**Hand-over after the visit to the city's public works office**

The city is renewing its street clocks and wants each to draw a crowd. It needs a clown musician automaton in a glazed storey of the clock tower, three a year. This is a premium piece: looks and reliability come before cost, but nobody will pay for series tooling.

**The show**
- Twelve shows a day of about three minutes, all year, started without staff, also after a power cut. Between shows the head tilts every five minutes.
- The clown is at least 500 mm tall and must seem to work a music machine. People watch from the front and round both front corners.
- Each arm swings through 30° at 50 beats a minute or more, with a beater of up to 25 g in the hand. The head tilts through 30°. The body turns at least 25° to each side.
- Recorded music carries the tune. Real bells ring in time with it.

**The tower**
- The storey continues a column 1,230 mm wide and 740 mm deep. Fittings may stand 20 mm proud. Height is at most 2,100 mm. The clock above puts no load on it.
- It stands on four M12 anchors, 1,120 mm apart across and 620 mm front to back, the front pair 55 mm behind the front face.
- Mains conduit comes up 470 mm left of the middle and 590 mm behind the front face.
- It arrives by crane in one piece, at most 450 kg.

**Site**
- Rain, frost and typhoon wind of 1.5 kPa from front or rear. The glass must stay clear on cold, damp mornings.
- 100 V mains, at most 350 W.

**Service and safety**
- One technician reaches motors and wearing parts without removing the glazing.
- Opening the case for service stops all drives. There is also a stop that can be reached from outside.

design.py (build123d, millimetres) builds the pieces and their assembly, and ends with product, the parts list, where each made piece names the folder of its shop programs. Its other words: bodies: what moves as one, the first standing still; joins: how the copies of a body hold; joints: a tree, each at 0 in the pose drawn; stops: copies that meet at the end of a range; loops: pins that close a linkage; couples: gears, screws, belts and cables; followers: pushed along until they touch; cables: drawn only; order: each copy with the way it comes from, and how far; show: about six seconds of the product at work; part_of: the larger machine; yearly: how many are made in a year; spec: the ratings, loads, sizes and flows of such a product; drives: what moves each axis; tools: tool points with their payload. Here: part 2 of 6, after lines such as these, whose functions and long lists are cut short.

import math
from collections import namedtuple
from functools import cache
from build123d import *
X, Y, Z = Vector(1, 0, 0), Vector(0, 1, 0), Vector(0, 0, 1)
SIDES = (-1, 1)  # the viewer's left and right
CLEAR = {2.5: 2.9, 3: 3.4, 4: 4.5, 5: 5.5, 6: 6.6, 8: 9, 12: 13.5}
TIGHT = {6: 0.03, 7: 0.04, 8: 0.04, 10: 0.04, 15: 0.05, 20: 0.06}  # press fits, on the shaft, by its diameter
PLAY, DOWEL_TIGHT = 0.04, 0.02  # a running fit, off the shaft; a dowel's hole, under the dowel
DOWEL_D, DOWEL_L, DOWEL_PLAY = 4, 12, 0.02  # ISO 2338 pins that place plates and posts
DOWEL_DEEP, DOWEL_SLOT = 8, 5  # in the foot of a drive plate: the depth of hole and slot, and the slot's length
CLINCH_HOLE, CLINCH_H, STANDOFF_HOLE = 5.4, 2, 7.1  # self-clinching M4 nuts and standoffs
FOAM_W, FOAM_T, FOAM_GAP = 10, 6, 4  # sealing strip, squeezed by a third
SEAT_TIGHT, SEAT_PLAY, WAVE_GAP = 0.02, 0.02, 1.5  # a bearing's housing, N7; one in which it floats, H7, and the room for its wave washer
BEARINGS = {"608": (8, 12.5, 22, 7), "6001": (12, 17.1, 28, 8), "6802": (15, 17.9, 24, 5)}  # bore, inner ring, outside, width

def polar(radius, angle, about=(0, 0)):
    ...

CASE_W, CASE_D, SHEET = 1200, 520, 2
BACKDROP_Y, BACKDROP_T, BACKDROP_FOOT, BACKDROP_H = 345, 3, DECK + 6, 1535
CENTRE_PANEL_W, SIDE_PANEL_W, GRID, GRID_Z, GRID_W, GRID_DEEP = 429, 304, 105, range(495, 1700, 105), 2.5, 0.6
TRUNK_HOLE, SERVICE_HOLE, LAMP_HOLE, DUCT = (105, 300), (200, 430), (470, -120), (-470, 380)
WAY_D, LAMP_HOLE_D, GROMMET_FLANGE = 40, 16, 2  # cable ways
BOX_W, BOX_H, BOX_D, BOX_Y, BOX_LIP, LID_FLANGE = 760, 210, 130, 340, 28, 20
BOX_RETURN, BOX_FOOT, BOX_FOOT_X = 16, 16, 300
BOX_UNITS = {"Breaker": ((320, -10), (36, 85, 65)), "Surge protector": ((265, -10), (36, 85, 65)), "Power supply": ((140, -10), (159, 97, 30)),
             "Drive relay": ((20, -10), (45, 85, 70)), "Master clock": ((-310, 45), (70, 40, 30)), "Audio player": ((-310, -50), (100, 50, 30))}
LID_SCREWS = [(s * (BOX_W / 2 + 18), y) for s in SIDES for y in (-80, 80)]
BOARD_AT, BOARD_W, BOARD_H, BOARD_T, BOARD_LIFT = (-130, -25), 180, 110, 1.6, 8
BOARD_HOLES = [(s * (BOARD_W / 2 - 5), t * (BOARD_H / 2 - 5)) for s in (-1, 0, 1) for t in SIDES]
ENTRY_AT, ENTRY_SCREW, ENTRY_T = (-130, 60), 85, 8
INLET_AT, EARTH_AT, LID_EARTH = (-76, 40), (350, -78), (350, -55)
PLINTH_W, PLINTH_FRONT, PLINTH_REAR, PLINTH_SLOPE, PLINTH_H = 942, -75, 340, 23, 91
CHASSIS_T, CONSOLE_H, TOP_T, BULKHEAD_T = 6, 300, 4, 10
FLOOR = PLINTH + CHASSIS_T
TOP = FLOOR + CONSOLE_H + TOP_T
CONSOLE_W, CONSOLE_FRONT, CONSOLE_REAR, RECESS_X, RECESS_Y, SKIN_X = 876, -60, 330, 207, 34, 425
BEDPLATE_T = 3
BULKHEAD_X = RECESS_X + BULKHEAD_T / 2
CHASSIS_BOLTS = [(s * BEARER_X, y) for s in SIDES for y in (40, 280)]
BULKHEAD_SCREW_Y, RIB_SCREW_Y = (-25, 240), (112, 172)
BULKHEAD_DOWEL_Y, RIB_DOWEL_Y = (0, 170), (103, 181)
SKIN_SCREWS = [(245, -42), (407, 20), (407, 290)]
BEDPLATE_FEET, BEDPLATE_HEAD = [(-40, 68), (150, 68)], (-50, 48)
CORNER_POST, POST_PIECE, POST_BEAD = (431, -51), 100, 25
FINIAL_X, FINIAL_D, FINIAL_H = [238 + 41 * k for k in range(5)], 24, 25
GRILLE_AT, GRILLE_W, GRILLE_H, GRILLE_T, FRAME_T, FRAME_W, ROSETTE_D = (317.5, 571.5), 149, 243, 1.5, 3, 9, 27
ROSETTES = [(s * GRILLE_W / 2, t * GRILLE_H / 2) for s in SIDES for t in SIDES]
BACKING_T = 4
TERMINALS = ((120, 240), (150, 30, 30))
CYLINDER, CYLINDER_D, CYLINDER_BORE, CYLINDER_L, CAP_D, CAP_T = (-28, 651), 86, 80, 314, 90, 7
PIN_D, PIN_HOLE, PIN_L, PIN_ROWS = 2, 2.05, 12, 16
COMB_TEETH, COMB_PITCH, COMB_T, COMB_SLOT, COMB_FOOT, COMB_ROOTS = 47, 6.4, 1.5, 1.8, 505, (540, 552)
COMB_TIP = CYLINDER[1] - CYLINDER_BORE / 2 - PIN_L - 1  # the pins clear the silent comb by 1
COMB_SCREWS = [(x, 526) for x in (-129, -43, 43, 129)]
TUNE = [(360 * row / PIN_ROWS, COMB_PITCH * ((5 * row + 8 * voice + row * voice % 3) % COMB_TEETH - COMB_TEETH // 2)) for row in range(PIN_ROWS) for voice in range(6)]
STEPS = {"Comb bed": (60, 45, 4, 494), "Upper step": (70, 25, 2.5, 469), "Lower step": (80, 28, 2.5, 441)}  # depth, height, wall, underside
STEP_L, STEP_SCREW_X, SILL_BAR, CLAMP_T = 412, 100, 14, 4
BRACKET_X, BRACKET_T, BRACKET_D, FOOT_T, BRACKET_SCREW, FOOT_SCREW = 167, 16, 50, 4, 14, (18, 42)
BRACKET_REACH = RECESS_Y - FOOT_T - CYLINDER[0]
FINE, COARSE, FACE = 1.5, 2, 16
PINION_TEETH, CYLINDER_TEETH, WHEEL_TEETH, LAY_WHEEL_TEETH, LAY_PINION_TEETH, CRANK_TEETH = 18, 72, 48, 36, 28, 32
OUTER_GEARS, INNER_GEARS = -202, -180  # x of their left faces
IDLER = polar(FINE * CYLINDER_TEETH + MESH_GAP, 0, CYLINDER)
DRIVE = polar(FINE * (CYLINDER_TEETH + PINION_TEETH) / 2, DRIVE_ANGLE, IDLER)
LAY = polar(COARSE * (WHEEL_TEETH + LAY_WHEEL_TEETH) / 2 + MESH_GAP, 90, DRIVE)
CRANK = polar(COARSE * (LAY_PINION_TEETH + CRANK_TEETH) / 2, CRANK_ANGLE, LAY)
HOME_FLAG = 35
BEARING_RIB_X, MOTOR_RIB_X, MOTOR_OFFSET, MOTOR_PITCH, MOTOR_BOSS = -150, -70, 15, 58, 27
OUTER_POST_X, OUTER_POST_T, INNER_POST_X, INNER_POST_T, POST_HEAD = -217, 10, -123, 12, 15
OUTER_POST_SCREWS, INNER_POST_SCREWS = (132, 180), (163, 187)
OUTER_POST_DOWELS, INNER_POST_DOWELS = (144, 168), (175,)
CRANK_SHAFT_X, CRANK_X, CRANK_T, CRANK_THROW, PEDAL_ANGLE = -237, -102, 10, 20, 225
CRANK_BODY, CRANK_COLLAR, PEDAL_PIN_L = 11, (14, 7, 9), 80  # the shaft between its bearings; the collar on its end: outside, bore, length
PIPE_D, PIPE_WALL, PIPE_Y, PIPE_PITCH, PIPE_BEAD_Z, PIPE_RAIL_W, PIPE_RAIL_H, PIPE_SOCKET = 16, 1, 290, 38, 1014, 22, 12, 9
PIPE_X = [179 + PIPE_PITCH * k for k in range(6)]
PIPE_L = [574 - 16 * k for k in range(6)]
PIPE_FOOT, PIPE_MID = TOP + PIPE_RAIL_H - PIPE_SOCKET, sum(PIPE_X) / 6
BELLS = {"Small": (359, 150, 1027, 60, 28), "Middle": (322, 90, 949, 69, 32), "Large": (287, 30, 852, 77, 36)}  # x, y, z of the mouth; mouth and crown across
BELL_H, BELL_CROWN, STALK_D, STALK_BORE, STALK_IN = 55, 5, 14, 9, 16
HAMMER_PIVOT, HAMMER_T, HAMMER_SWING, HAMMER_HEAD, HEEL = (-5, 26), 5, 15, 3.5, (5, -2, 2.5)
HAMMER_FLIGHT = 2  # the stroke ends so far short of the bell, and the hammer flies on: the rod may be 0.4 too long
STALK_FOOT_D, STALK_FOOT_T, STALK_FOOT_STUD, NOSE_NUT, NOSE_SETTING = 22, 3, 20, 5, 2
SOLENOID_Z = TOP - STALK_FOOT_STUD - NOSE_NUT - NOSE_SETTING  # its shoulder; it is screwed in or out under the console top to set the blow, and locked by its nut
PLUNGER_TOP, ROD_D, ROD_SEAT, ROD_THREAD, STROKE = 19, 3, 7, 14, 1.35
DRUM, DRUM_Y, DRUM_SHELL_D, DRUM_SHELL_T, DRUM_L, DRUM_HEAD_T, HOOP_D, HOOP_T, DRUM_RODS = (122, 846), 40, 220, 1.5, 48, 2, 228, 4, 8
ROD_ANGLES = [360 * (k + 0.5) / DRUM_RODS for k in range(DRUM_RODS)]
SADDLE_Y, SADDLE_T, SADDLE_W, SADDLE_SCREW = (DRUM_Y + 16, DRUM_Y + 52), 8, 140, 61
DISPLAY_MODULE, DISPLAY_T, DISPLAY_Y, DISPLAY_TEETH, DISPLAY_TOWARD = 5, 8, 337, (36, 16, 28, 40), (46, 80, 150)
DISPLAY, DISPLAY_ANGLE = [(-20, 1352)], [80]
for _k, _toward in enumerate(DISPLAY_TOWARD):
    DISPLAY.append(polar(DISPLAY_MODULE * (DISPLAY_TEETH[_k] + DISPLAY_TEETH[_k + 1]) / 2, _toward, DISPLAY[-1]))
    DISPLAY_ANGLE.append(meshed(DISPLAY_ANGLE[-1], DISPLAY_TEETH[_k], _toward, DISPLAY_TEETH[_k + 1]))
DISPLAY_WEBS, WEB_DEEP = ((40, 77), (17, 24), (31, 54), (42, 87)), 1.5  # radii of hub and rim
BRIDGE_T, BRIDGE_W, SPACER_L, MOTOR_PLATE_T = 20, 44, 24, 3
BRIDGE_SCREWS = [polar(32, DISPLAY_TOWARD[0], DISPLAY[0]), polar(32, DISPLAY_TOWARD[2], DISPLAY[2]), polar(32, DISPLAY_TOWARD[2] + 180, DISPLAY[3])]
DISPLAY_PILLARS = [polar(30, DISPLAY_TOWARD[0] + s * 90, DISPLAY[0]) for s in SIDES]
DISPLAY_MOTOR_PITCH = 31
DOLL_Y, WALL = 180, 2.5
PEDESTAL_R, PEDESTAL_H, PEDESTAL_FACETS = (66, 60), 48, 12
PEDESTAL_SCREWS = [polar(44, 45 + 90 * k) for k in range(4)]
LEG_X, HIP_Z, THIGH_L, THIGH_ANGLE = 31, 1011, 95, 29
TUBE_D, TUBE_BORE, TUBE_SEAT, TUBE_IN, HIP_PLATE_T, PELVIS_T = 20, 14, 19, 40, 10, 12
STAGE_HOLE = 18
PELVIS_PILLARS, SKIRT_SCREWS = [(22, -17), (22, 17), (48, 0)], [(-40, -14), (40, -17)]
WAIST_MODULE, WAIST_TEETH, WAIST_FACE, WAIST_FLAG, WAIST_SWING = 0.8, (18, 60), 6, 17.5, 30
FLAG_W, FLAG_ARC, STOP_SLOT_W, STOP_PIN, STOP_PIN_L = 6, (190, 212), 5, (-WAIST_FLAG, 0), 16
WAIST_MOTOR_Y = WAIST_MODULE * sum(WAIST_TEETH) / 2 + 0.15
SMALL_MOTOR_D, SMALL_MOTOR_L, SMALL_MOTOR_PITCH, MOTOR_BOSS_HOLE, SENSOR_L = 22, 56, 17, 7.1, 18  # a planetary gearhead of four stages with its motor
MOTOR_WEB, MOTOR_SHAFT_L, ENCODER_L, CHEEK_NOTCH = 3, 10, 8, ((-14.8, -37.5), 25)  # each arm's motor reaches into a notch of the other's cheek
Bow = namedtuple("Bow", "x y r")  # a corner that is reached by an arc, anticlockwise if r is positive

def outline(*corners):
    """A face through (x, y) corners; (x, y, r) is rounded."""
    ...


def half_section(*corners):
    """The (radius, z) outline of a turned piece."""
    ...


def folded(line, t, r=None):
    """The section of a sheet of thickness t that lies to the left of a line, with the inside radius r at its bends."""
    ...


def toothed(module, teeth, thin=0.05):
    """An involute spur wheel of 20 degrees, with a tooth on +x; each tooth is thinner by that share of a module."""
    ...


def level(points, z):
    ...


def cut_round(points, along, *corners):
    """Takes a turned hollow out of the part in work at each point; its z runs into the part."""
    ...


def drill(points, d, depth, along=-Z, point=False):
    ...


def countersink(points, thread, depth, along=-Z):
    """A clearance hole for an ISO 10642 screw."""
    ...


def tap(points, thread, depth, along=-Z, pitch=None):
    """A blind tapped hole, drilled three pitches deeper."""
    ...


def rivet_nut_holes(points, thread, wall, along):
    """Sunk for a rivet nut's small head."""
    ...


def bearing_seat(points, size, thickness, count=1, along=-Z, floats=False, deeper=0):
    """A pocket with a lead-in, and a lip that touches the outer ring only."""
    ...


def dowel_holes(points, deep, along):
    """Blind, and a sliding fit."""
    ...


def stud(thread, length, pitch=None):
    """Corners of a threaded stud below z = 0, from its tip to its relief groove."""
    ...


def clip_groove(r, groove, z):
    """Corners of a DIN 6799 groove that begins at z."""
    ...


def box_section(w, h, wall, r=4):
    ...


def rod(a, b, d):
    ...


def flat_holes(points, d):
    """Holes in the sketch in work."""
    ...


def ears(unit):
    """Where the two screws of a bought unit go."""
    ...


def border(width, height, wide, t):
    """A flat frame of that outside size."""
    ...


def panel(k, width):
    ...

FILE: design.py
def make_centre_panel():
    return panel(1, CENTRE_PANEL_W)


def make_side_panel():
    return panel(2, SIDE_PANEL_W)


def make_left_panel():
    return panel(0, SIDE_PANEL_W)


def hub_holes(k):
    return [polar(DISPLAY_WEBS[k][0] - 7, 120 * n) for n in range(3)]


def display_gear(k, pierced=None):
    hub, rim = DISPLAY_WEBS[k]
    with BuildPart() as gear:
        with BuildSketch():
            add(toothed(DISPLAY_MODULE, DISPLAY_TEETH[k], thin=0.1))
            flat_holes([(0, 0)], 8)
            if pierced:
                flat_holes([polar((hub + rim) / 2, 72 * n) for n in range(5)], pierced)
                flat_holes(hub_holes(k), 8)
        extrude(amount=DISPLAY_T)
        with BuildSketch(Plane.XY.offset(DISPLAY_T)):
            Circle(rim)
            Circle(hub, mode=Mode.SUBTRACT)
        extrude(amount=-WEB_DEEP, mode=Mode.SUBTRACT)
    return gear.part


def make_pierced_gear():
    return display_gear(0, 33)


def make_small_gear():
    return display_gear(1)


def make_plain_gear():
    return display_gear(2)


def make_top_gear():
    return display_gear(3, 36)


BRIDGE_BACK = BACKDROP_Y + BACKDROP_T + BRIDGE_T
FLAT, FLAT_L, ARBOR_FLAT_L, DRIVE_FLAT_L = 0.5, 6, 10, 16  # for set screws


def flat(r, end, length):
    """A flat on the +x side of the shaft in work."""
    add(Solid.make_box(2, 2 * r, length + 1, Plane((r - FLAT, -r, end - length))), mode=Mode.SUBTRACT)


def screw_flat(r, z, angle=0):
    """A short flat under a set screw at z, so many degrees round from +x."""
    add(Rot(0, 0, angle) * Solid.make_box(2, 2 * r, FLAT_L, Plane((r - FLAT, -r, z - FLAT_L / 2))), mode=Mode.SUBTRACT)


def make_display_arbor():
    """From the gear's face rearward"""
    r, clip = 4 + TIGHT[8] / 2, BRIDGE_BACK - DISPLAY_Y + DISPLAY_T
    shoulder, end = clip - 2 * BEARINGS["608"][3], clip + 14
    with BuildPart() as arbor:
        revolve(half_section((0, 0), (r - 0.4, 0), (r, 0.4), (r, DISPLAY_T), (6, DISPLAY_T), (6, shoulder), (4, shoulder), *clip_groove(4, 6, clip), (4, end - 0.5), (3.5, end), (0, end)), Axis.Z)
        flat(4, end, ARBOR_FLAT_L)
    return arbor.part


def link(a, b, width):
    """A round-ended bar in the sketch in work."""
    SlotCenterPoint(((a[0] + b[0]) / 2, (a[1] + b[1]) / 2), tuple(b), width)


def make_gear_bridge():
    with BuildPart() as bridge:
        with BuildSketch():
            for a, b in zip(DISPLAY, DISPLAY[1:]):
                link(a, b, BRIDGE_W)
            link(*DISPLAY_PILLARS, 24)
        extrude(amount=BRIDGE_T)
        bearing_seat(level(DISPLAY, 0), "608", BRIDGE_T, 2, Z)
        tap(level(BRIDGE_SCREWS, BRIDGE_T), 5, 11)
        tap(level(DISPLAY_PILLARS, 0), 4, 10, Z)
    return bridge.part


def make_motor_plate():
    reach = math.dist(*DISPLAY_PILLARS) / 2
    with BuildPart() as plate:
        with BuildSketch():
            RectangleRounded(2 * reach + 16, 38, 8)
            flat_holes([(0, 0)], 12.3)
            flat_holes([(s * reach, 0) for s in SIDES], CLEAR[4])
        extrude(amount=MOTOR_PLATE_T)
        countersink([(s * DISPLAY_MOTOR_PITCH / 2, 0, MOTOR_PLATE_T) for s in SIDES], 3, MOTOR_PLATE_T)
    return plate.part


def tube(d, bore, length):
    with BuildPart() as piece:
        with BuildSketch():
            Circle(d / 2)
            Circle(bore / 2, mode=Mode.SUBTRACT)
        extrude(amount=length)
    return piece.part


def make_spacer():
    return tube(8, 5, SPACER_L)


# ---- Control box
UNIT_SCREWS = [p for unit in BOX_UNITS.values() for p in ears(unit)]
BOARD_STANDOFFS = [(BOARD_AT[0] + x, BOARD_AT[1] + y) for x, y in BOARD_HOLES]


def make_control_box():
    """Its corners are welded shut with the frame; they are drawn as folded"""
    w, h, bend = BOX_W / 2, BOX_H / 2, 2 * SHEET
    with BuildPart() as box:
        sides = folded([(-w - BOX_LIP, BOX_D - SHEET), (-w, BOX_D - SHEET), (-w, 0), (w, 0), (w, BOX_D - SHEET), (w + BOX_LIP, BOX_D - SHEET)], SHEET)
        extrude(Plane.XZ * sides, h - bend, both=True)
        extrude(Plane.YZ * folded([(BOX_RETURN - h, BOX_D), (-h, BOX_D), (-h, 0), (h, 0), (h, BOX_D), (h - BOX_RETURN, BOX_D)], SHEET), w - bend, both=True)
        drill(level(UNIT_SCREWS, SHEET), CLINCH_HOLE, SHEET)
        drill(level([EARTH_AT], SHEET), 4, SHEET)
        drill(level(BOARD_STANDOFFS, SHEET), 4.2, SHEET)
        drill(level(LID_SCREWS, BOX_D), STANDOFF_HOLE, SHEET)
        drill([(w, *INLET_AT)], 16.3, SHEET, -X)
        drill([(ENTRY_AT[0] + s * ENTRY_SCREW, h, ENTRY_AT[1]) for s in SIDES], CLEAR[4], SHEET, -Y)
        with BuildSketch(Plane.XZ.offset(-h)):
            with Locations(ENTRY_AT):
                RectangleRounded(2 * ENTRY_SCREW - 24, 20, 4)
        extrude(amount=SHEET, mode=Mode.SUBTRACT)
    return box.part


def make_box_foot():
    with BuildPart() as foot:
        extrude(box_section(BOX_FOOT, BOX_FOOT, SHEET, 3), BOX_D - 10)
    return foot.part


def make_box_lid():
    """Two flanges keep it flat against the seal."""
    h = BOX_H / 2
    with BuildPart() as lid:
        extrude(Plane.YZ * folded([(-h, LID_FLANGE), (-h, 0), (h, 0), (h, LID_FLANGE)], SHEET), BOX_W / 2 + BOX_LIP, both=True)
        drill(level(LID_SCREWS, SHEET), CLEAR[4], SHEET)
        drill(level([LID_EARTH], SHEET), 4, SHEET)
    return lid.part


def make_lid_seal():
    return border(BOX_W + 2 * FOAM_W + 5, BOX_H - 9, FOAM_W, FOAM_T)


def make_sequencer_board():
    with BuildPart() as board:
        with BuildSketch():
            Rectangle(BOARD_W, BOARD_H)
            flat_holes(BOARD_HOLES, 3.2)
        extrude(amount=BOARD_T)
    return board.part


# ---- Console
def make_plinth():
    """Its top face is z = 0."""
    lean = math.radians(PLINTH_SLOPE)
    x, spread, slant = PLINTH_W / 2, PLINTH_H * math.tan(lean), PLINTH_H / math.cos(lean)
    back = 2 * SHEET * math.tan(math.pi / 4 - lean / 2)
    with BuildPart() as plinth:
        sides = folded([(x + spread, -PLINTH_H), (x, 0), (-x, 0), (-x - spread, -PLINTH_H)], SHEET)
        extrude(Plane.XZ.offset(-PLINTH_REAR) * sides, PLINTH_REAR - PLINTH_FRONT - back, dir=-Y)
        extrude(Plane.YZ * folded([(0, 0), (PLINTH_FRONT, 0), (PLINTH_FRONT - spread, -PLINTH_H)], SHEET), x - back, both=True)
        wing = lambda u, lap, s: outline((s * (u - back - 5), -back - 1), (s * (u + lap + (back + 1) * math.sin(lean)), -back - 1), (s * (u + lap + spread), -slant), (s * (u - back - 5), -slant))
        front = Plane((0, PLINTH_FRONT, 0), x_dir=X, z_dir=(0, -math.cos(lean), math.sin(lean)))
        for s in SIDES:  # the front laps over the sides at the corners
            side = Plane((s * x, 0, 0), x_dir=s * Y, z_dir=(s * math.cos(lean), 0, math.sin(lean)))
            extrude(front * wing(x, 0, s), SHEET, dir=-front.z_dir)
            extrude(side * wing(-PLINTH_FRONT, -SHEET - 0.7, -s), SHEET, dir=-side.z_dir)
        drill(level(CHASSIS_BOLTS, 0), CLEAR[6], SHEET)
        drill(level([TRUNK_HOLE], 0), WAY_D + 10, SHEET)
    return plinth.part


BULKHEAD_SCREWS = [(s * BULKHEAD_X, y) for s in SIDES for y in BULKHEAD_SCREW_Y]
RIB_SCREWS = [(x + BULKHEAD_T / 2, y) for y in RIB_SCREW_Y for x in (BEARING_RIB_X, MOTOR_RIB_X)]
CHASSIS_SCREWS = BULKHEAD_SCREWS + RIB_SCREWS + [(s * STEP_SCREW_X, CONSOLE_FRONT + SILL_BAR / 2) for s in SIDES]
CHASSIS_DOWELS = [(-BULKHEAD_X, y) for y in BULKHEAD_DOWEL_Y] + [(x + BULKHEAD_T / 2, y) for x in (BEARING_RIB_X, MOTOR_RIB_X) for y in RIB_DOWEL_Y]
FLANGE_SCREWS = [(s * x, y) for s in SIDES for x, y in SKIN_SCREWS]
CORNER_POSTS = [(s * CORNER_POST[0], CORNER_POST[1]) for s in SIDES]


def make_chassis():
    with BuildPart() as chassis:
        with BuildSketch():
            with Locations((0, (CONSOLE_FRONT + CONSOLE_REAR) / 2)):
                RectangleRounded(CONSOLE_W, CONSOLE_REAR - CONSOLE_FRONT, 3)
            flat_holes(CHASSIS_BOLTS, CLEAR[6])
            flat_holes([TRUNK_HOLE], WAY_D)
            flat_holes(FLANGE_SCREWS + BEDPLATE_FEET + ears(TERMINALS) + CORNER_POSTS, 4)
            flat_holes(CHASSIS_DOWELS, DOWEL_D - DOWEL_TIGHT)
        extrude(amount=CHASSIS_T)
        countersink(level(CHASSIS_SCREWS, 0), 4, CHASSIS_T, Z)
    return chassis.part


def upright_plate(front, rear, below, above):
    """A plate in (y, z) between chassis and console top, tapped in its edges."""
    extrude(outline((front, FLOOR), (rear, FLOOR), (rear, FLOOR + CONSOLE_H), (front, FLOOR + CONSOLE_H)), BULKHEAD_T)
    tap([(y, FLOOR, BULKHEAD_T / 2) for y in below], 4, 8, Y)
    tap([(y, FLOOR + CONSOLE_H, BULKHEAD_T / 2) for y in above], 4, 10, -Y)


def dowel_seats(front, rear):
    """In the foot of an upright plate: the rear dowel places it, and the front one, in a slot, only keeps it square."""
    dowel_holes([(rear, FLOOR, BULKHEAD_T / 2)], DOWEL_DEEP, Y)
    with BuildSketch(Plane((front, FLOOR, BULKHEAD_T / 2), x_dir=X, z_dir=Y)) as slot:
        SlotOverall(DOWEL_SLOT, DOWEL_D + DOWEL_PLAY)
    extrude(slot.sketch, DOWEL_DEEP, dir=Y, mode=Mode.SUBTRACT)


CABLE_WINDOW = (240, 560)


@cache
def make_right_bulkhead():
    with BuildPart() as bulkhead:
        upright_plate(CONSOLE_FRONT + SHEET, CONSOLE_REAR, BULKHEAD_SCREW_Y, BULKHEAD_SCREW_Y)
        with BuildSketch():
            with Locations(CABLE_WINDOW):
                RectangleRounded(120, 190, 20)
        extrude(amount=BULKHEAD_T, mode=Mode.SUBTRACT)
    return bulkhead.part


HOME_SENSOR = polar(HOME_FLAG, 90, IDLER)


def make_left_bulkhead():
    with BuildPart() as bulkhead:
        add(make_right_bulkhead())
        bearing_seat(level([DRIVE], BULKHEAD_T), "6001", BULKHEAD_T)
        drill(level([IDLER], BULKHEAD_T), 10, BULKHEAD_T)
        drill(level([HOME_SENSOR], BULKHEAD_T), 5, BULKHEAD_T)
        dowel_seats(*BULKHEAD_DOWEL_Y)
    return bulkhead.part


def drive_rib():
    upright_plate(RIB_SCREW_Y[0] - 15, RIB_SCREW_Y[1] + 15, RIB_SCREW_Y, RIB_SCREW_Y[:1])
    dowel_seats(*RIB_DOWEL_Y)


def make_bearing_rib():
    """Its bearing floats on a wave washer."""
    with BuildPart() as plate:
        drive_rib()
        bearing_seat(level([DRIVE], 0), "6001", BULKHEAD_T, along=Z, floats=True)
    return plate.part


MOTOR_BOLTS = [(s * MOTOR_PITCH / 2, t * MOTOR_PITCH / 2 - MOTOR_OFFSET) for s in SIDES for t in SIDES]  # 70 mm gearhead, from its shaft


MOTOR_PILOT, MOTOR_PILOT_DEEP = MOTOR_BOSS + 0.03, 4  # bored H7 for the gearhead's boss


def make_motor_rib():
    r, way = MOTOR_PILOT / 2, MOTOR_BOSS / 2 - 1.5
    with BuildPart() as plate:
        drive_rib()
        cut_round(level([DRIVE], BULKHEAD_T), -Z, (0, 0), (r + 0.3, 0), (r, 0.3), (r, MOTOR_PILOT_DEEP), (way, MOTOR_PILOT_DEEP), (way, BULKHEAD_T), (0, BULKHEAD_T))
        drill([(DRIVE[0] + y, DRIVE[1] + z, BULKHEAD_T) for y, z in MOTOR_BOLTS], CLEAR[5], BULKHEAD_T)
    return plate.part


@cache
def make_right_skin():
    """Front and side of a console tower, with two feet folded in."""
    foot, relief, corner = 30, 5.5, 60  # the feet keep clear of the corner, for the punch
    start, end = RECESS_X + 15, SKIN_X - corner
    with BuildPart() as piece:
        extrude(folded([(RECESS_X, CONSOLE_FRONT), (SKIN_X, CONSOLE_FRONT), (SKIN_X, CONSOLE_REAR)], SHEET), CONSOLE_H)
        add(Solid.make_box(end - start + 2 * SHEET, SHEET, relief, Plane((start - SHEET, CONSOLE_FRONT, 0))), mode=Mode.SUBTRACT)
        add(Solid.make_box(SHEET, CONSOLE_REAR - CONSOLE_FRONT, relief, Plane((SKIN_X - SHEET, CONSOLE_FRONT + corner - SHEET, 0))), mode=Mode.SUBTRACT)
        extrude(Plane.YZ.offset(start) * folded([(CONSOLE_FRONT, 10), (CONSOLE_FRONT, 0), (CONSOLE_FRONT + foot, 0)], SHEET), end - start, dir=X)
        extrude(Plane.XZ.offset(-CONSOLE_REAR) * folded([(SKIN_X - foot, 0), (SKIN_X, 0), (SKIN_X, 10)], SHEET), CONSOLE_REAR - CONSOLE_FRONT - corner, dir=-Y)
        drill(level(SKIN_SCREWS, SHEET), CLEAR[4], SHEET)
        with BuildSketch(Plane.XZ.offset(-CONSOLE_FRONT)):
            with Locations((GRILLE_AT[0], GRILLE_AT[1] - FLOOR)):
                RectangleRounded(GRILLE_W - 18, GRILLE_H - 18, 14)
                with Locations(*ROSETTES):
                    Circle(CLEAR[4] / 2)
        extrude(amount=-SHEET, mode=Mode.SUBTRACT)
    return piece.part


def make_left_skin():
    with BuildPart() as piece:
        add(mirror(make_right_skin(), Plane.YZ, mode=Mode.PRIVATE))
    return piece.part


def grille_blank():
    Rectangle(GRILLE_W + 4, GRILLE_H + 4)
    with Locations(*ROSETTES):
        Circle(ROSETTE_D / 2 - 1)


def make_grille():
    """Its hammered texture is a pierced stipple over a black backing"""
    w, h = GRILLE_W - 26, GRILLE_H - 26
    dots = [(round(w * (k * 0.7549 % 1 - 0.5), 1), round(h * (k * 0.5698 % 1 - 0.5), 1)) for k in range(1, 300)]
    dots = [p for p in dots if min(math.dist(p, corner) for corner in ROSETTES) > 25]
    with BuildPart() as grille:
        with BuildSketch():
            grille_blank()
            flat_holes(ROSETTES, CLEAR[4])
            for k, d in enumerate((2, 3.4, 2.4, 2, 2.8)):
                flat_holes(dots[k::5], d)
        extrude(amount=GRILLE_T)
    return grille.part


def make_grille_frame():
    with BuildSketch() as window:
        Rectangle(GRILLE_W + 4 - 2 * FRAME_W, GRILLE_H + 4 - 2 * FRAME_W)
        flat_holes(ROSETTES, ROSETTE_D + 10)
    with BuildPart() as piece:
        with BuildSketch():
            grille_blank()
            add(window.sketch, mode=Mode.SUBTRACT)
            flat_holes(ROSETTES, CLEAR[4])
        extrude(amount=FRAME_T)
    return piece.part


ROSETTE_STUD = 12


def make_rosette():
    r = ROSETTE_D / 2
    with BuildPart() as rosette:
        revolve(half_section(*stud(4, ROSETTE_STUD), (r, 0), (r, 6, 2), (r - 3.5, 6), (r - 3.5, 3.5), (0, 3.5)), Axis.Z)
    return rosette.part


def make_grille_backing():
    with BuildPart() as backing:
        with BuildSketch():
            RectangleRounded(GRILLE_W + 16, GRILLE_H + 16, 6)
            flat_holes(ROSETTES, 4)
        extrude(amount=BACKING_T)
    return backing.part


POST_STUD, FINIAL_STUD = 5.5, 10


def make_corner_post():
    """A third of a beaded corner post; the thirds screw into each other."""
    beads = [corner for z in range(POST_BEAD, POST_PIECE, POST_BEAD) for corner in ((5.5, z - 1), (4.5, z - 1), (4.5, z + 1), (5.5, z + 1))]
    with BuildPart() as post:
        revolve(half_section(*stud(4, POST_STUD), (4.5, 0), (5.5, 1), *beads, (5.5, POST_PIECE - 1), (4.5, POST_PIECE), (0, POST_PIECE)), Axis.Z)
        tap([(0, 0, POST_PIECE)], 4, 8)
    return post.part


def knob(stem, d, centre):
    """Corners of a ball on a stem."""
    return [(stem / 2, centre - math.sqrt(d * d - stem * stem) / 2), Bow(d / 2, centre, d / 2), Bow(0, centre + d / 2, d / 2)]


def make_finial():
    with BuildPart() as finial:
        revolve(half_section(*stud(4, FINIAL_STUD), (3.75, 0), *knob(7.5, FINIAL_D, FINIAL_H)), Axis.Z)
    return finial.part


FINIALS = [(s * x, CORNER_POST[1]) for s in SIDES for x in FINIAL_X]
TOP_SCREWS = BULKHEAD_SCREWS + RIB_SCREWS[:2] + [BEDPLATE_HEAD]
PIPE_RAIL_SCREW = 2 * PIPE_PITCH
POST_DOWELS = [(OUTER_POST_X + OUTER_POST_T / 2, y) for y in OUTER_POST_DOWELS] + [(INNER_POST_X + INNER_POST_T / 2, y) for y in INNER_POST_DOWELS]
STAGE_SCREWS = {
    "outer post": [(OUTER_POST_X + OUTER_POST_T / 2, y) for y in OUTER_POST_SCREWS],
    "inner post": [(INNER_POST_X + INNER_POST_T / 2, y) for y in INNER_POST_SCREWS],
    "pipes": [(s * PIPE_MID + t * PIPE_RAIL_SCREW, PIPE_Y) for s in SIDES for t in SIDES],
    "drum": [(DRUM[0] + s * SADDLE_SCREW, y - SADDLE_T / 2) for s in SIDES for y in SADDLE_Y],
}


def make_console_top():
    x, front = CONSOLE_W / 2, CONSOLE_FRONT - 3
    with BuildPart() as top:
        with BuildSketch():
            add(outline((-x, front, 2), (-RECESS_X, front, 2), (-RECESS_X, RECESS_Y, 2), (RECESS_X, RECESS_Y, 2), (RECESS_X, front, 2), (x, front, 2), (x, CONSOLE_REAR, 2), (-x, CONSOLE_REAR, 2)))
            with Locations((INNER_GEARS + FACE / 2, DRIVE[0])):
                RectangleRounded(FACE + 6, 64, 3, mode=Mode.SUBTRACT)
            flat_holes(FINIALS + CORNER_POSTS, CLEAR[4])
            flat_holes([(s * x, y) for s in SIDES for x, y, *_ in BELLS.values()], 16.3)
            flat_holes(POST_DOWELS, DOWEL_D - DOWEL_TIGHT)
            flat_holes([(x, DOLL_Y + y) for x, y in PEDESTAL_SCREWS], CLEAR[6])
            flat_holes([(LEG_X, DOLL_Y)], STAGE_HOLE)
        extrude(amount=TOP_T)
        countersink(level(TOP_SCREWS, TOP_T), 4, TOP_T)
        countersink(level(sum(STAGE_SCREWS.values(), []), 0), 4, TOP_T, Z)
    return top.part


# ---- Music movement
BRACKETS = [s * (BRACKET_X + BRACKET_T / 2) for s in SIDES]
FOOT_SCREWS = [(x + FOOT_SCREW[0], CYLINDER[1] + s * FOOT_SCREW[1]) for x in BRACKETS for s in SIDES]
STEP_SCREWS = [(s * STEP_SCREW_X, z + h / 2) for _, h, _, z in STEPS.values() for s in SIDES]


def make_bedplate():
    with BuildPart() as bed:
        section = folded([(RECESS_Y + 26, CONSOLE_H), (RECESS_Y, CONSOLE_H), (RECESS_Y, 0), (RECESS_Y + 46, 0)], BEDPLATE_T)
        extrude(Plane.YZ * section, RECESS_X - 0.5, both=True)
        with BuildSketch(Plane.XZ.offset(-RECESS_Y)):
            with Locations((-RECESS_X, CYLINDER[1] - FLOOR)):  # the idler reaches through
                RectangleRounded(46, 84, 3)
        extrude(amount=-BEDPLATE_T, mode=Mode.SUBTRACT)
        drill([(x, RECESS_Y, z - FLOOR) for x, z in FOOT_SCREWS + STEP_SCREWS], CLEAR[5], BEDPLATE_T, Y)
        drill(level(BEDPLATE_FEET, BEDPLATE_T), CLEAR[4], BEDPLATE_T)
        drill(level([BEDPLATE_HEAD], CONSOLE_H), CLINCH_HOLE, BEDPLATE_T)
    return bed.part


def step(name):
    """Brass box section; +x is its back."""
    depth, height, wall, low = STEPS[name]
    with BuildPart() as bar:
        extrude(box_section(depth, height, wall), STEP_L / 2, both=True)
        rivet_nut_holes([(depth / 2, 0, s * STEP_SCREW_X) for s in SIDES], 5, wall, -X)
        if name == "Comb bed":
            rivet_nut_holes([(-depth / 2, z - low - height / 2, x) for x, z in COMB_SCREWS], 8, wall, X)
    return bar.part


def make_comb_bed():
    return step("Comb bed")


def make_upper_step():
    return step("Upper step")


def make_lower_step():
    return step("Lower step")


def make_recess_sill():
    with BuildPart() as sill:
        Box(SILL_BAR, SILL_BAR, STEP_L)
        tap([(0, -SILL_BAR / 2, s * STEP_SCREW_X) for s in SIDES], 4, 8, Y)
    return sill.part


COMB_HALF = (COMB_TEETH * COMB_PITCH - COMB_SLOT) / 2


def comb_root(x):
    return sum(COMB_ROOTS) / 2 + (COMB_ROOTS[1] - COMB_ROOTS[0]) * x / (2 * COMB_HALF)


def make_comb():
    r, gaps = COMB_SLOT / 2, [COMB_PITCH * (COMB_TEETH / 2 - k) for k in range(1, COMB_TEETH)]
    slots = [corner for x in gaps for corner in ((x + r, COMB_TIP), (x + r, comb_root(x)), Bow(x - r, comb_root(x), -r), (x - r, COMB_TIP))]
    with BuildPart() as comb:
        with BuildSketch():
            add(outline((-COMB_HALF, COMB_FOOT), (COMB_HALF, COMB_FOOT), (COMB_HALF, COMB_TIP), *slots, (-COMB_HALF, COMB_TIP)))
            flat_holes(COMB_SCREWS, CLEAR[8])
        extrude(amount=COMB_T)
    return comb.part


def make_comb_clamp():
    with BuildPart() as clamp:
        with BuildSketch():
            add(outline((-COMB_HALF, COMB_FOOT, 1), (COMB_HALF, COMB_FOOT, 1), (COMB_HALF, COMB_ROOTS[1] - 1, 1), (-COMB_HALF, COMB_ROOTS[0] - 1, 1)))
            flat_holes(COMB_SCREWS, CLEAR[8])
        extrude(amount=CLAMP_T)
    return clamp.part


def make_cylinder_bracket():
    r = BRACKET_D / 2
    with BuildPart() as bracket:
        extrude(outline((BRACKET_REACH, -r), (BRACKET_REACH, r), (-r, r, r), (-r, -r, r)), BRACKET_T)
        bearing_seat([(0, 0, BRACKET_T)], "6001", BRACKET_T)
        tap([(BRACKET_REACH, s * BRACKET_SCREW, BRACKET_T / 2) for s in SIDES], 4, 10, -X)
    return bracket.part


def make_bracket_foot():
    x, y = FOOT_SCREW
    with BuildPart() as foot:
        with BuildSketch():
            add(outline((-BRACKET_T / 2, -y - 8, 2), (x + 9, -y - 8, 3), (x + 9, y + 8, 3), (-BRACKET_T / 2, y + 8, 2)))
            flat_holes([(x, s * y) for s in SIDES], CLEAR[5])
        extrude(amount=FOOT_T)
        countersink([(0, s * BRACKET_SCREW, 0) for s in SIDES], 4, FOOT_T, Z)
    return foot.part


CAP_SPIGOT, CAP_TIGHT = (81, 5), 0.09


def make_cylinder():
    r, inner, seat, end = CYLINDER_D / 2, CYLINDER_BORE / 2, CAP_SPIGOT[0] / 2, CYLINDER_L / 2
    deep = end - CAP_SPIGOT[1] - 0.5
    with BuildPart() as cylinder:
        revolve(half_section((seat, -end), (r, -end), (r, end), (seat, end), (seat, deep), (inner, deep), (inner, -deep), (seat, -deep)), Axis.Z)
        add([rod((*polar(inner - 1, a), z), (*polar(r + 1, a), z), PIN_HOLE) for a, z in TUNE], mode=Mode.SUBTRACT)
    return cylinder.part


def make_cylinder_cap():
    r, deep = (CAP_SPIGOT[0] + CAP_TIGHT) / 2, CAP_SPIGOT[1]
    with BuildPart() as cap:
        revolve(half_section((7.5, -deep), (r - 0.4, -deep), (r, 0.4 - deep), (r, 0), (CAP_D / 2, 0), (CAP_D / 2, CAP_T, 1.5), (7.5, CAP_T)), Axis.Z)
    return cap.part

def make_cylinder_axle():
    seat, gear, collar, end = 7.5 + TIGHT[15] / 2, 5 + TIGHT[10] / 2, CYLINDER_L / 2 - CAP_SPIGOT[1], OUTER_GEARS - 3
    with BuildPart() as axle:
        revolve(half_section((0, end), (gear - 0.5, end), (gear, end + 0.5), (gear, OUTER_GEARS + FACE), (6, OUTER_GEARS + FACE), (6, -BRACKET_X), (seat, -BRACKET_X), (seat, -collar), (8, -collar),
                             (8, collar), (seat, collar), (seat, BRACKET_X), (6, BRACKET_X), (6, BRACKET_X + 8.5), (5.5, BRACKET_X + 9), (0, BRACKET_X + 9)), Axis.Z)
    return axle.part


# ---- Main gear train
def spur(module, teeth, bore, hub=(), face=FACE):
    """The wheel in work, with its hub as (diameter, length) steps."""
    extrude(toothed(module, teeth), face, dir=Z)
    top = face
    for d, length in hub:
        add(Solid.make_cylinder(d / 2, length, Plane.XY.offset(top)))
        top += length
    drill([(0, 0, top)], bore, top)


def make_cylinder_gear():
    with BuildPart() as gear:
        spur(FINE, CYLINDER_TEETH, 10)
    return gear.part


def make_idler():
    with BuildPart() as gear:
        spur(FINE, CYLINDER_TEETH, 14)
        drill([(HOME_FLAG, 0, FACE)], 8, FACE)  # home flag
    return gear.part


WHEEL_BORE, WHEEL_HUB, CRANK_HUB = 15, (28, 12), (24, 20)
WHEEL_SCREW_X, CRANK_SCREW_X = INNER_GEARS + FACE + WHEEL_HUB[1] / 2, (OUTER_GEARS + FACE + CRANK_HUB[1] / 2, CRANK_X + CRANK_T / 2)


def make_drive_wheel():
    with BuildPart() as gear:
        spur(COARSE, WHEEL_TEETH, WHEEL_BORE, [WHEEL_HUB])
        drill([(WHEEL_HUB[0] / 2, 0, FACE + WHEEL_HUB[1] / 2)], 4, WHEEL_HUB[0] / 2, -X)
    return gear.part


def make_lay_pinion():
    with BuildPart() as gear:
        spur(COARSE, LAY_PINION_TEETH, 14, [(24, INNER_GEARS - OUTER_GEARS - FACE), (19.9, FACE)])  # the lay wheel is soldered on
    return gear.part


def make_lay_wheel():
    with BuildPart() as gear:
        spur(COARSE, LAY_WHEEL_TEETH, 20)
    return gear.part


def make_crank_gear():
    with BuildPart() as gear:
        spur(COARSE, CRANK_TEETH, CRANK_BODY, [CRANK_HUB])
        drill([(CRANK_HUB[0] / 2, 0, FACE + CRANK_HUB[1] / 2)], 4, CRANK_HUB[0] / 2, -X)
    return gear.part


STUD_SEAT, LAY_THREAD = 9.5, 9.5


def gear_stud(end, nut=False):
    """Pressed into its plate, with the clip groove where the gear ends."""
    seat, r, collar, clip = 5 + TIGHT[10] / 2, 5 - PLAY / 2, OUTER_GEARS + RECESS_X - 0.2, end + RECESS_X + 0.2
    tail = [(x, z - STUD_SEAT) for x, z in stud(8, LAY_THREAD)] if nut else [(0, -STUD_SEAT)]
    with BuildPart() as piece:
        revolve(half_section(*tail, (seat - 0.5, -STUD_SEAT), (seat, 0.5 - STUD_SEAT), (seat, 0), (8, 0), (8, collar), (r, collar), *clip_groove(r, 7, clip), (r, clip + 3), (r - 0.5, clip + 3.5), (0, clip + 3.5)), Axis.Z)
    return piece.part


def make_idler_stud():
    return gear_stud(OUTER_GEARS + FACE)


def make_lay_stud():
    return gear_stud(INNER_GEARS + FACE, nut=True)


COUPLING_X, COUPLING_L = BEARING_RIB_X + BULKHEAD_T + 2, 64
FLOATING_X = BEARING_RIB_X - WAVE_GAP  # the face of the drive shaft's floating bearing


def make_drive_shaft():
    """Its pinion is cut from the solid."""
    left, slip, end = -RECESS_X, WHEEL_BORE / 2 - PLAY / 4, COUPLING_X + 19
    with BuildPart() as shaft:  # z is the console's x
        revolve(half_section((0, left - 8), (5.5, left - 8), (6, left - 7.5), (6, left), (8, left), (8, OUTER_GEARS + FACE), (slip, OUTER_GEARS + FACE),
                             (slip, FLOATING_X), (6, FLOATING_X), (6, COUPLING_X), (5, COUPLING_X), (5, end - 0.5), (4.5, end), (0, end)), Axis.Z)
        extrude(Pos(0, 0, OUTER_GEARS) * toothed(FINE, PINION_TEETH), FACE, dir=Z)
        flat(5, end, DRIVE_FLAT_L)
        screw_flat(WHEEL_BORE / 2, WHEEL_SCREW_X)
    return shaft.part


def post_head():
    return [(CRANK[0] + POST_HEAD, CRANK[1] + POST_HEAD, POST_HEAD), (CRANK[0] - POST_HEAD, CRANK[1] + POST_HEAD, POST_HEAD)]


def make_outer_post():
    front, rear = OUTER_POST_SCREWS[0] - 10, OUTER_POST_SCREWS[1] + 10
    with BuildPart() as post:
        extrude(outline((front, TOP), (rear, TOP), *post_head(), (CRANK[0] - POST_HEAD - 2, LAY[1] + 28, 12), (front, LAY[1] + 10, 12)), OUTER_POST_T)
        bearing_seat(level([CRANK], OUTER_POST_T), "608", OUTER_POST_T)
        dowel_holes([(y, TOP, OUTER_POST_T / 2) for y in OUTER_POST_DOWELS], 10, Y)
        drill(level([LAY], OUTER_POST_T), 10, OUTER_POST_T)
        tap([(y, TOP, OUTER_POST_T / 2) for y in OUTER_POST_SCREWS], 4, 10, Y)
    return post.part


NIPPLE_D, NIPPLE_Z = 4, 8  # from the post's left face, over the wave washer


def make_inner_post():
    """Its bearing floats on a wave washer."""
    with BuildPart() as post:
        extrude(outline((INNER_POST_SCREWS[0] - 10, TOP), (INNER_POST_SCREWS[1] + 10, TOP), *post_head()), INNER_POST_T)
        bearing_seat(level([CRANK], 0), "608", INNER_POST_T, along=Z, floats=True, deeper=WAVE_GAP)
        drill([(CRANK[0], CRANK[1] + POST_HEAD, NIPPLE_Z)], NIPPLE_D - DOWEL_TIGHT, 6, -Y)
        dowel_holes([(y, TOP, INNER_POST_T / 2) for y in INNER_POST_DOWELS], 10, Y)
        tap([(y, TOP, INNER_POST_T / 2) for y in INNER_POST_SCREWS], 4, 10, Y)
    return post.part


CRANK_SEATS = (OUTER_POST_X + OUTER_POST_T, INNER_POST_X)  # the shoulders that its bearings stop on


def make_crank_shaft():
    (left, right), width, end = CRANK_SEATS, BEARINGS["608"][3], CRANK_X + CRANK_T + 8
    body, r, spigot, collar = CRANK_BODY / 2 - PLAY / 4, 4 - PLAY / 2, (CRANK_COLLAR[1] + TIGHT[7]) / 2, CRANK_SHAFT_X + CRANK_COLLAR[2]
    with BuildPart() as shaft:  # z is the console's x
        revolve(half_section((0, CRANK_SHAFT_X), (spigot - 0.4, CRANK_SHAFT_X), (spigot, CRANK_SHAFT_X + 0.4), (spigot, collar), (r, collar), (r, left - width - 0.5), (4, left - width), (4, left), (body, left),
                             (body, right), (4, right), (4, right + width), (r, right + width + 0.5), (r, end - 0.5), (r - 0.5, end), (0, end)), Axis.Z)
        for radius, z in zip((CRANK_BODY / 2, 4), CRANK_SCREW_X):
            screw_flat(radius, z)
    return shaft.part


def make_crank_collar():
    outside, bore, length = CRANK_COLLAR
    with BuildPart() as collar:
        revolve(half_section((bore / 2, 0), (outside / 2 - 1, 0), (outside / 2, 1), (outside / 2, length - 1), (outside / 2 - 1, length), (bore / 2, length)), Axis.Z)
    return collar.part


def make_crank_sleeve():
    return tube(12, 8.2, CRANK_X - INNER_POST_X - BEARINGS["608"][3])


def make_pedal_pin():
    """It turns and slides in the shoe's bearing."""
    seat, r = 3 + TIGHT[6] / 2, 3 - PLAY / 2
    with BuildPart() as pin:
        revolve(half_section((0, 0), (seat - 0.4, 0), (seat, 0.4), (seat, CRANK_T), (4, CRANK_T), (4, CRANK_T + 2), (r, CRANK_T + 2), (r, PEDAL_PIN_L - 0.4), (r - 0.4, PEDAL_PIN_L), (0, PEDAL_PIN_L)), Axis.Z)
    return pin.part


CRANK_BOSS, WEIGHT_SEAT, WEIGHT_STUD = 10, 14, 8


def make_crank():
    pin = polar(CRANK_THROW, PEDAL_ANGLE)
    with BuildPart() as crank:
        with BuildSketch():
            Circle(CRANK_BOSS)
            link((0, 0), pin, 14)
            Rectangle(14, WEIGHT_SEAT, align=(Align.CENTER, Align.MAX))
            flat_holes([(0, 0)], 8)
            flat_holes([pin], 6)
        extrude(amount=CRANK_T)
        drill([(0, CRANK_BOSS, CRANK_T / 2)], 4, CRANK_BOSS, -Y)
        drill([(0, -WEIGHT_SEAT, CRANK_T / 2)], 5, WEIGHT_SEAT, Y)
    return crank.part


def make_crank_weight():
    with BuildPart() as weight:
        revolve(half_section(*stud(5, WEIGHT_STUD), (4.25, 0), *knob(8.5, 14, 36)), Axis.Z)
    return weight.part


# ---- Pipes, bells and drum
def pipe(k):
    """The k-th from the doll; +x is away from it."""
    with BuildPart() as piece:
        add(tube(PIPE_D, PIPE_D - 2 * PIPE_WALL, PIPE_L[k]))
        for s in [s for s in SIDES if 0 <= k + s < len(PIPE_L)]:
            drill([(s * PIPE_D / 2, 0, PIPE_BEAD_Z - PIPE_FOOT)], 4.1, 3, -s * X)
    return piece.part


def make_first_pipe():
    return pipe(0)


def make_second_pipe():
    return pipe(1)


def make_third_pipe():
    return pipe(2)


def make_fourth_pipe():
    return pipe(3)


def make_fifth_pipe():
    return pipe(4)


def make_sixth_pipe():
    return pipe(5)


def make_pipe_cap():
    r = PIPE_D / 2 - PIPE_WALL - 0.05
    with BuildPart() as cap:
        revolve(half_section((0, -6), (r - 0.5, -6), (r, -5.5), (r, 0), (PIPE_D / 2, 0), (PIPE_D / 2, 4, 3), (0, 4)), Axis.Z)
    return cap.part


def make_pipe_bead():
    end, rise = (PIPE_PITCH - PIPE_D) / 2 + 3, math.sqrt(4.5**2 - 4)
    with BuildPart() as piece:
        revolve(half_section((0, -end), (1.7, -end), (2, 0.3 - end), (2, -rise), Bow(2, rise, 4.5), (2, end - 0.3), (1.7, end), (0, end)), Axis.Z)
    return piece.part


def make_pipe_rail():
    with BuildPart() as rail:
        Box(6 * PIPE_PITCH - 12, PIPE_RAIL_W, PIPE_RAIL_H, align=(Align.CENTER, Align.CENTER, Align.MIN))
        drill([(x - PIPE_MID, 0, PIPE_RAIL_H) for x in PIPE_X], PIPE_D + 0.1, PIPE_SOCKET)
        drill([(s * PIPE_RAIL_SCREW, 0, PIPE_RAIL_H) for s in SIDES], 4, PIPE_RAIL_H)
    return rail.part


def sound_bow(size):
    """The stretch of a bell's inner wall that the hammer strikes."""
    mouth, crown = BELLS[size][3:]
    return Vector(mouth / 2 - 8, 10), Vector(0.3 * mouth + 0.2 * crown - 8, 28)


def bell(size):
    r, crown = (d / 2 for d in BELLS[size][3:])
    low, high = sound_bow(size)
    with BuildPart() as piece:
        revolve(half_section((r - 2.5, 0), (r, 0), (r, 4), (r - 5.5, 11), Bow(crown, BELL_H - 3, -115), Bow(crown - 3, BELL_H, 3), (2.65, BELL_H), (2.65, BELL_H - BELL_CROWN),
                             (crown - 3, BELL_H - BELL_CROWN), (high.X, high.Y), (low.X, low.Y)), Axis.Z)
    return piece.part


def make_small_bell():
    return bell("Small")


def make_middle_bell():
    return bell("Middle")


def make_large_bell():
    return bell("Large")


def stalk_length(size):
    return BELLS[size][2] + STALK_IN - TOP - STALK_FOOT_T


STALK_THREAD, PLUG_STUD, NOSE_THREAD = 13, 12, 15  # M10 x 1


def make_stalk_foot():
    """Held in the console top by a nut of its own, M16 x 1; it guides the rod, and the solenoid screws into it from below."""
    r = STALK_FOOT_D / 2
    with BuildPart() as foot:
        revolve(half_section(*stud(16, STALK_FOOT_STUD, 1), (r, 0), (r, STALK_FOOT_T), *[(x, STALK_FOOT_T - z) for x, z in stud(10, PLUG_STUD, 1)[::-1]]), Axis.Z)
        tap([(0, 0, -STALK_FOOT_STUD)], 10, NOSE_THREAD, Z, pitch=1)
        drill([(0, 0, STALK_FOOT_T + PLUG_STUD)], ROD_D + 0.5, STALK_FOOT_T + PLUG_STUD + 2)
    return foot.part


def stalk(size):
    with BuildPart() as piece:
        add(tube(STALK_D, STALK_BORE, stalk_length(size)))
        drill([(0, 0, 0)], 10, STALK_THREAD, Z)
        drill([(0, 0, stalk_length(size))], 10, STALK_THREAD)
    return piece.part


def make_small_stalk():
    return stalk("Small")


def make_middle_stalk():
    return stalk("Middle")


def make_large_stalk():
    return stalk("Large")


ROD_TIP, HAMMER_SLOT = HAMMER_PIVOT[1] + HEEL[1] - HEEL[2], (21.3, 33)


def make_bell_plug():
    """Carries bell and hammer; z is the height over the bell's mouth"""
    seat, end = BELL_H - BELL_CROWN, BELL_H + 5.5
    with BuildPart() as plug:
        revolve(half_section(*[(r, z + STALK_IN) for r, z in stud(10, PLUG_STUD, 1)], (8, STALK_IN), (8, seat), *[(r, seat - z) for r, z in stud(5, end - seat)[::-1]]), Axis.Z)
        with BuildSketch(Plane.XZ):
            link((0, HAMMER_SLOT[0]), (0, HAMMER_SLOT[1]), HAMMER_T + 0.3)
        extrude(amount=9, both=True, mode=Mode.SUBTRACT)
        drill([(0, 0, STALK_IN - PLUG_STUD)], 3.2, PLUG_STUD + 6, Z)
        drill([(-9, *HAMMER_PIVOT)], 2 - DOWEL_TIGHT, 18, X)
    return plug.part


def hammer_head(size):
    """From the pivot to the head's centre where the stroke ends, and the way from there to the bell."""
    low, high = sound_bow(size)
    wall = (high - low).normalized()
    return low + wall * 3 + Z.cross(wall) * (HAMMER_HEAD + HAMMER_FLIGHT) - Vector(*HAMMER_PIVOT), wall.cross(Z)


def blow(size):
    """The angle at which the hammer meets the bell."""
    head, way = hammer_head(size)
    return HAMMER_SWING + head.get_angle(way) - math.degrees(math.acos((head.dot(way) + HAMMER_FLIGHT) / head.length))


def hammer(size):
    """About its pivot, at rest"""
    head = hammer_head(size)[0].rotate(Axis.Z, -HAMMER_SWING)
    with BuildPart() as piece:
        with BuildSketch():
            Circle(3.5)
            link((0, 0), (15.7, 0), 4.4)
            link((15.7, 0), (head.X, head.Y), 4.4)
            with Locations(HEEL[:2]):
                Circle(HEEL[2])
            with Locations((head.X, head.Y)):
                Circle(HAMMER_HEAD)
            offset(amount=0.8)  # out and back, which rounds the inside corners for the quench
            offset(amount=-0.8)
            flat_holes([(0, 0)], 2.1)
        extrude(amount=HAMMER_T)
    return piece.part


def make_small_hammer():
    return hammer("Small")


def make_middle_hammer():
    return hammer("Middle")


def make_large_hammer():
    return hammer("Large")


def round_bar(d, length):
    with BuildPart() as bar:
        Cylinder(d / 2, length, align=(Align.CENTER, Align.CENTER, Align.MIN))
    return bar.part


def push_rod(size):
    return round_bar(ROD_D, BELLS[size][2] + ROD_TIP - SOLENOID_Z - PLUNGER_TOP + ROD_SEAT)


def make_small_rod():
    return push_rod("Small")


def make_middle_rod():
    return push_rod("Middle")


def make_large_rod():
    return push_rod("Large")


def make_drum_shell():
    return tube(DRUM_SHELL_D, DRUM_SHELL_D - 2 * DRUM_SHELL_T, DRUM_L)


def make_drum_head():
    return round_bar(DRUM_SHELL_D + 3, DRUM_HEAD_T)


DRUM_LUGS = [polar(HOOP_D / 2, a) for a in ROD_ANGLES]


def hoop(hole):
    with BuildPart() as piece:
        with BuildSketch():
            Circle(HOOP_D / 2)
            with Locations(*DRUM_LUGS):
                Circle(5.5)
            Circle(HOOP_D / 2 - 6, mode=Mode.SUBTRACT)
            flat_holes(DRUM_LUGS, hole)
        extrude(amount=HOOP_T)
    return piece.part


def make_front_hoop():
    return hoop(CLEAR[4])


def make_rear_hoop():
    return hoop(4)


def make_drum_saddle():
    x, r, foot = SADDLE_W / 2, DRUM_SHELL_D / 2, TOP - DRUM[1]
    rim = -math.sqrt(r * r - x * x)
    with BuildPart() as saddle:
        with BuildSketch():
            add(outline((-x, foot), (x, foot), (x, rim), Bow(-x, rim, -r)))
            flat_holes([p for p in DRUM_LUGS if p[1] < rim], 4.2)
        extrude(amount=SADDLE_T)
        tap([(s * SADDLE_SCREW, foot, SADDLE_T / 2) for s in SIDES], 4, 10, Y)
    return saddle.part


# ---- Doll: stand and armature
def make_pedestal():
    with BuildPart() as pedestal:
        for z, r in zip((0, PEDESTAL_H), PEDESTAL_R):
            with BuildSketch(Plane.XY.offset(z)):
                RegularPolygon(r, PEDESTAL_FACETS, rotation=180 / PEDESTAL_FACETS)
        loft(ruled=True)
        drill([(LEG_X, 0, PEDESTAL_H)], TUBE_SEAT, PEDESTAL_H)
        tap(level(PEDESTAL_SCREWS, 0), 6, 14, Z)
        drill([(LEG_X, 0, PEDESTAL_H - TUBE_IN / 2)], 5, PEDESTAL_R[0], X)  # for a set screw
    return pedestal.part


TUBE_TOP = HIP_Z + HIP_PLATE_T / 2 - TOP - PEDESTAL_H
TUBE_FLATS = (-TUBE_IN / 2, TUBE_TOP - HIP_PLATE_T / 2)


def make_support_tube():
    """From the pedestal's top. Set screws on its two flats clock the hip's axis to the crank's."""
    seat, top = TUBE_SEAT / 2 - PLAY / 4, TUBE_TOP
    with BuildPart() as piece:
        revolve(half_section((TUBE_BORE / 2, -TUBE_IN), (seat - 0.4, -TUBE_IN), (seat, 0.4 - TUBE_IN), (seat, 0), (TUBE_D / 2, 0), (TUBE_D / 2, top - HIP_PLATE_T), (seat, top - HIP_PLATE_T),
                             (seat, top - 0.4), (seat - 0.4, top), (TUBE_BORE / 2, top)), Axis.Z)
        for z, angle in zip(TUBE_FLATS, (0, 90)):
            screw_flat(TUBE_SEAT / 2, z, angle)
    return piece.part


def make_hip_plate():
    with BuildPart() as plate:
        with BuildSketch():
            add(outline((0, -11), (14, -24, 4), (37, -24, 6), (56, -7, 4), (56, 7, 4), (37, 24, 6), (14, 24, 4), (0, 11)))
            flat_holes([(LEG_X, 0)], TUBE_SEAT)
            flat_holes(PELVIS_PILLARS, CLEAR[4])
        extrude(amount=HIP_PLATE_T)
        tap([(0, 0, HIP_PLATE_T / 2)], 5, 11, X)
        drill([(LEG_X, 0, HIP_PLATE_T / 2)], 4, 25, Y)
    return plate.part


WAIST_MOTOR_SCREWS = [(s * SMALL_MOTOR_PITCH / 2, WAIST_MOTOR_Y) for s in SIDES]


def make_pelvis():
    with BuildPart() as pelvis:
        with BuildSketch():
            add(outline((-47, -21, 5), (-12, -27, 5), (46, -24, 5), (55, -7, 4), (55, 8, 4), (14, 46, 8), (-14, 46, 8), (-47, -4, 8)))
            flat_holes(PELVIS_PILLARS, 4)
            flat_holes([(0, -WAIST_FLAG)], 5)
            flat_holes([(0, WAIST_MOTOR_Y)], MOTOR_BOSS_HOLE)
            flat_holes([STOP_PIN], DOWEL_D - DOWEL_TIGHT)
        extrude(amount=PELVIS_T)
        bearing_seat([(0, 0, PELVIS_T)], "6802", PELVIS_T, 2)
        drill([(0, WAIST_MOTOR_Y, 0)], SMALL_MOTOR_D + 1, PELVIS_T - MOTOR_WEB, Z)
        countersink(level(WAIST_MOTOR_SCREWS, PELVIS_T), 2.5, MOTOR_WEB)
        tap(level(SKIRT_SCREWS, PELVIS_T), 3, 7)
    return pelvis.part
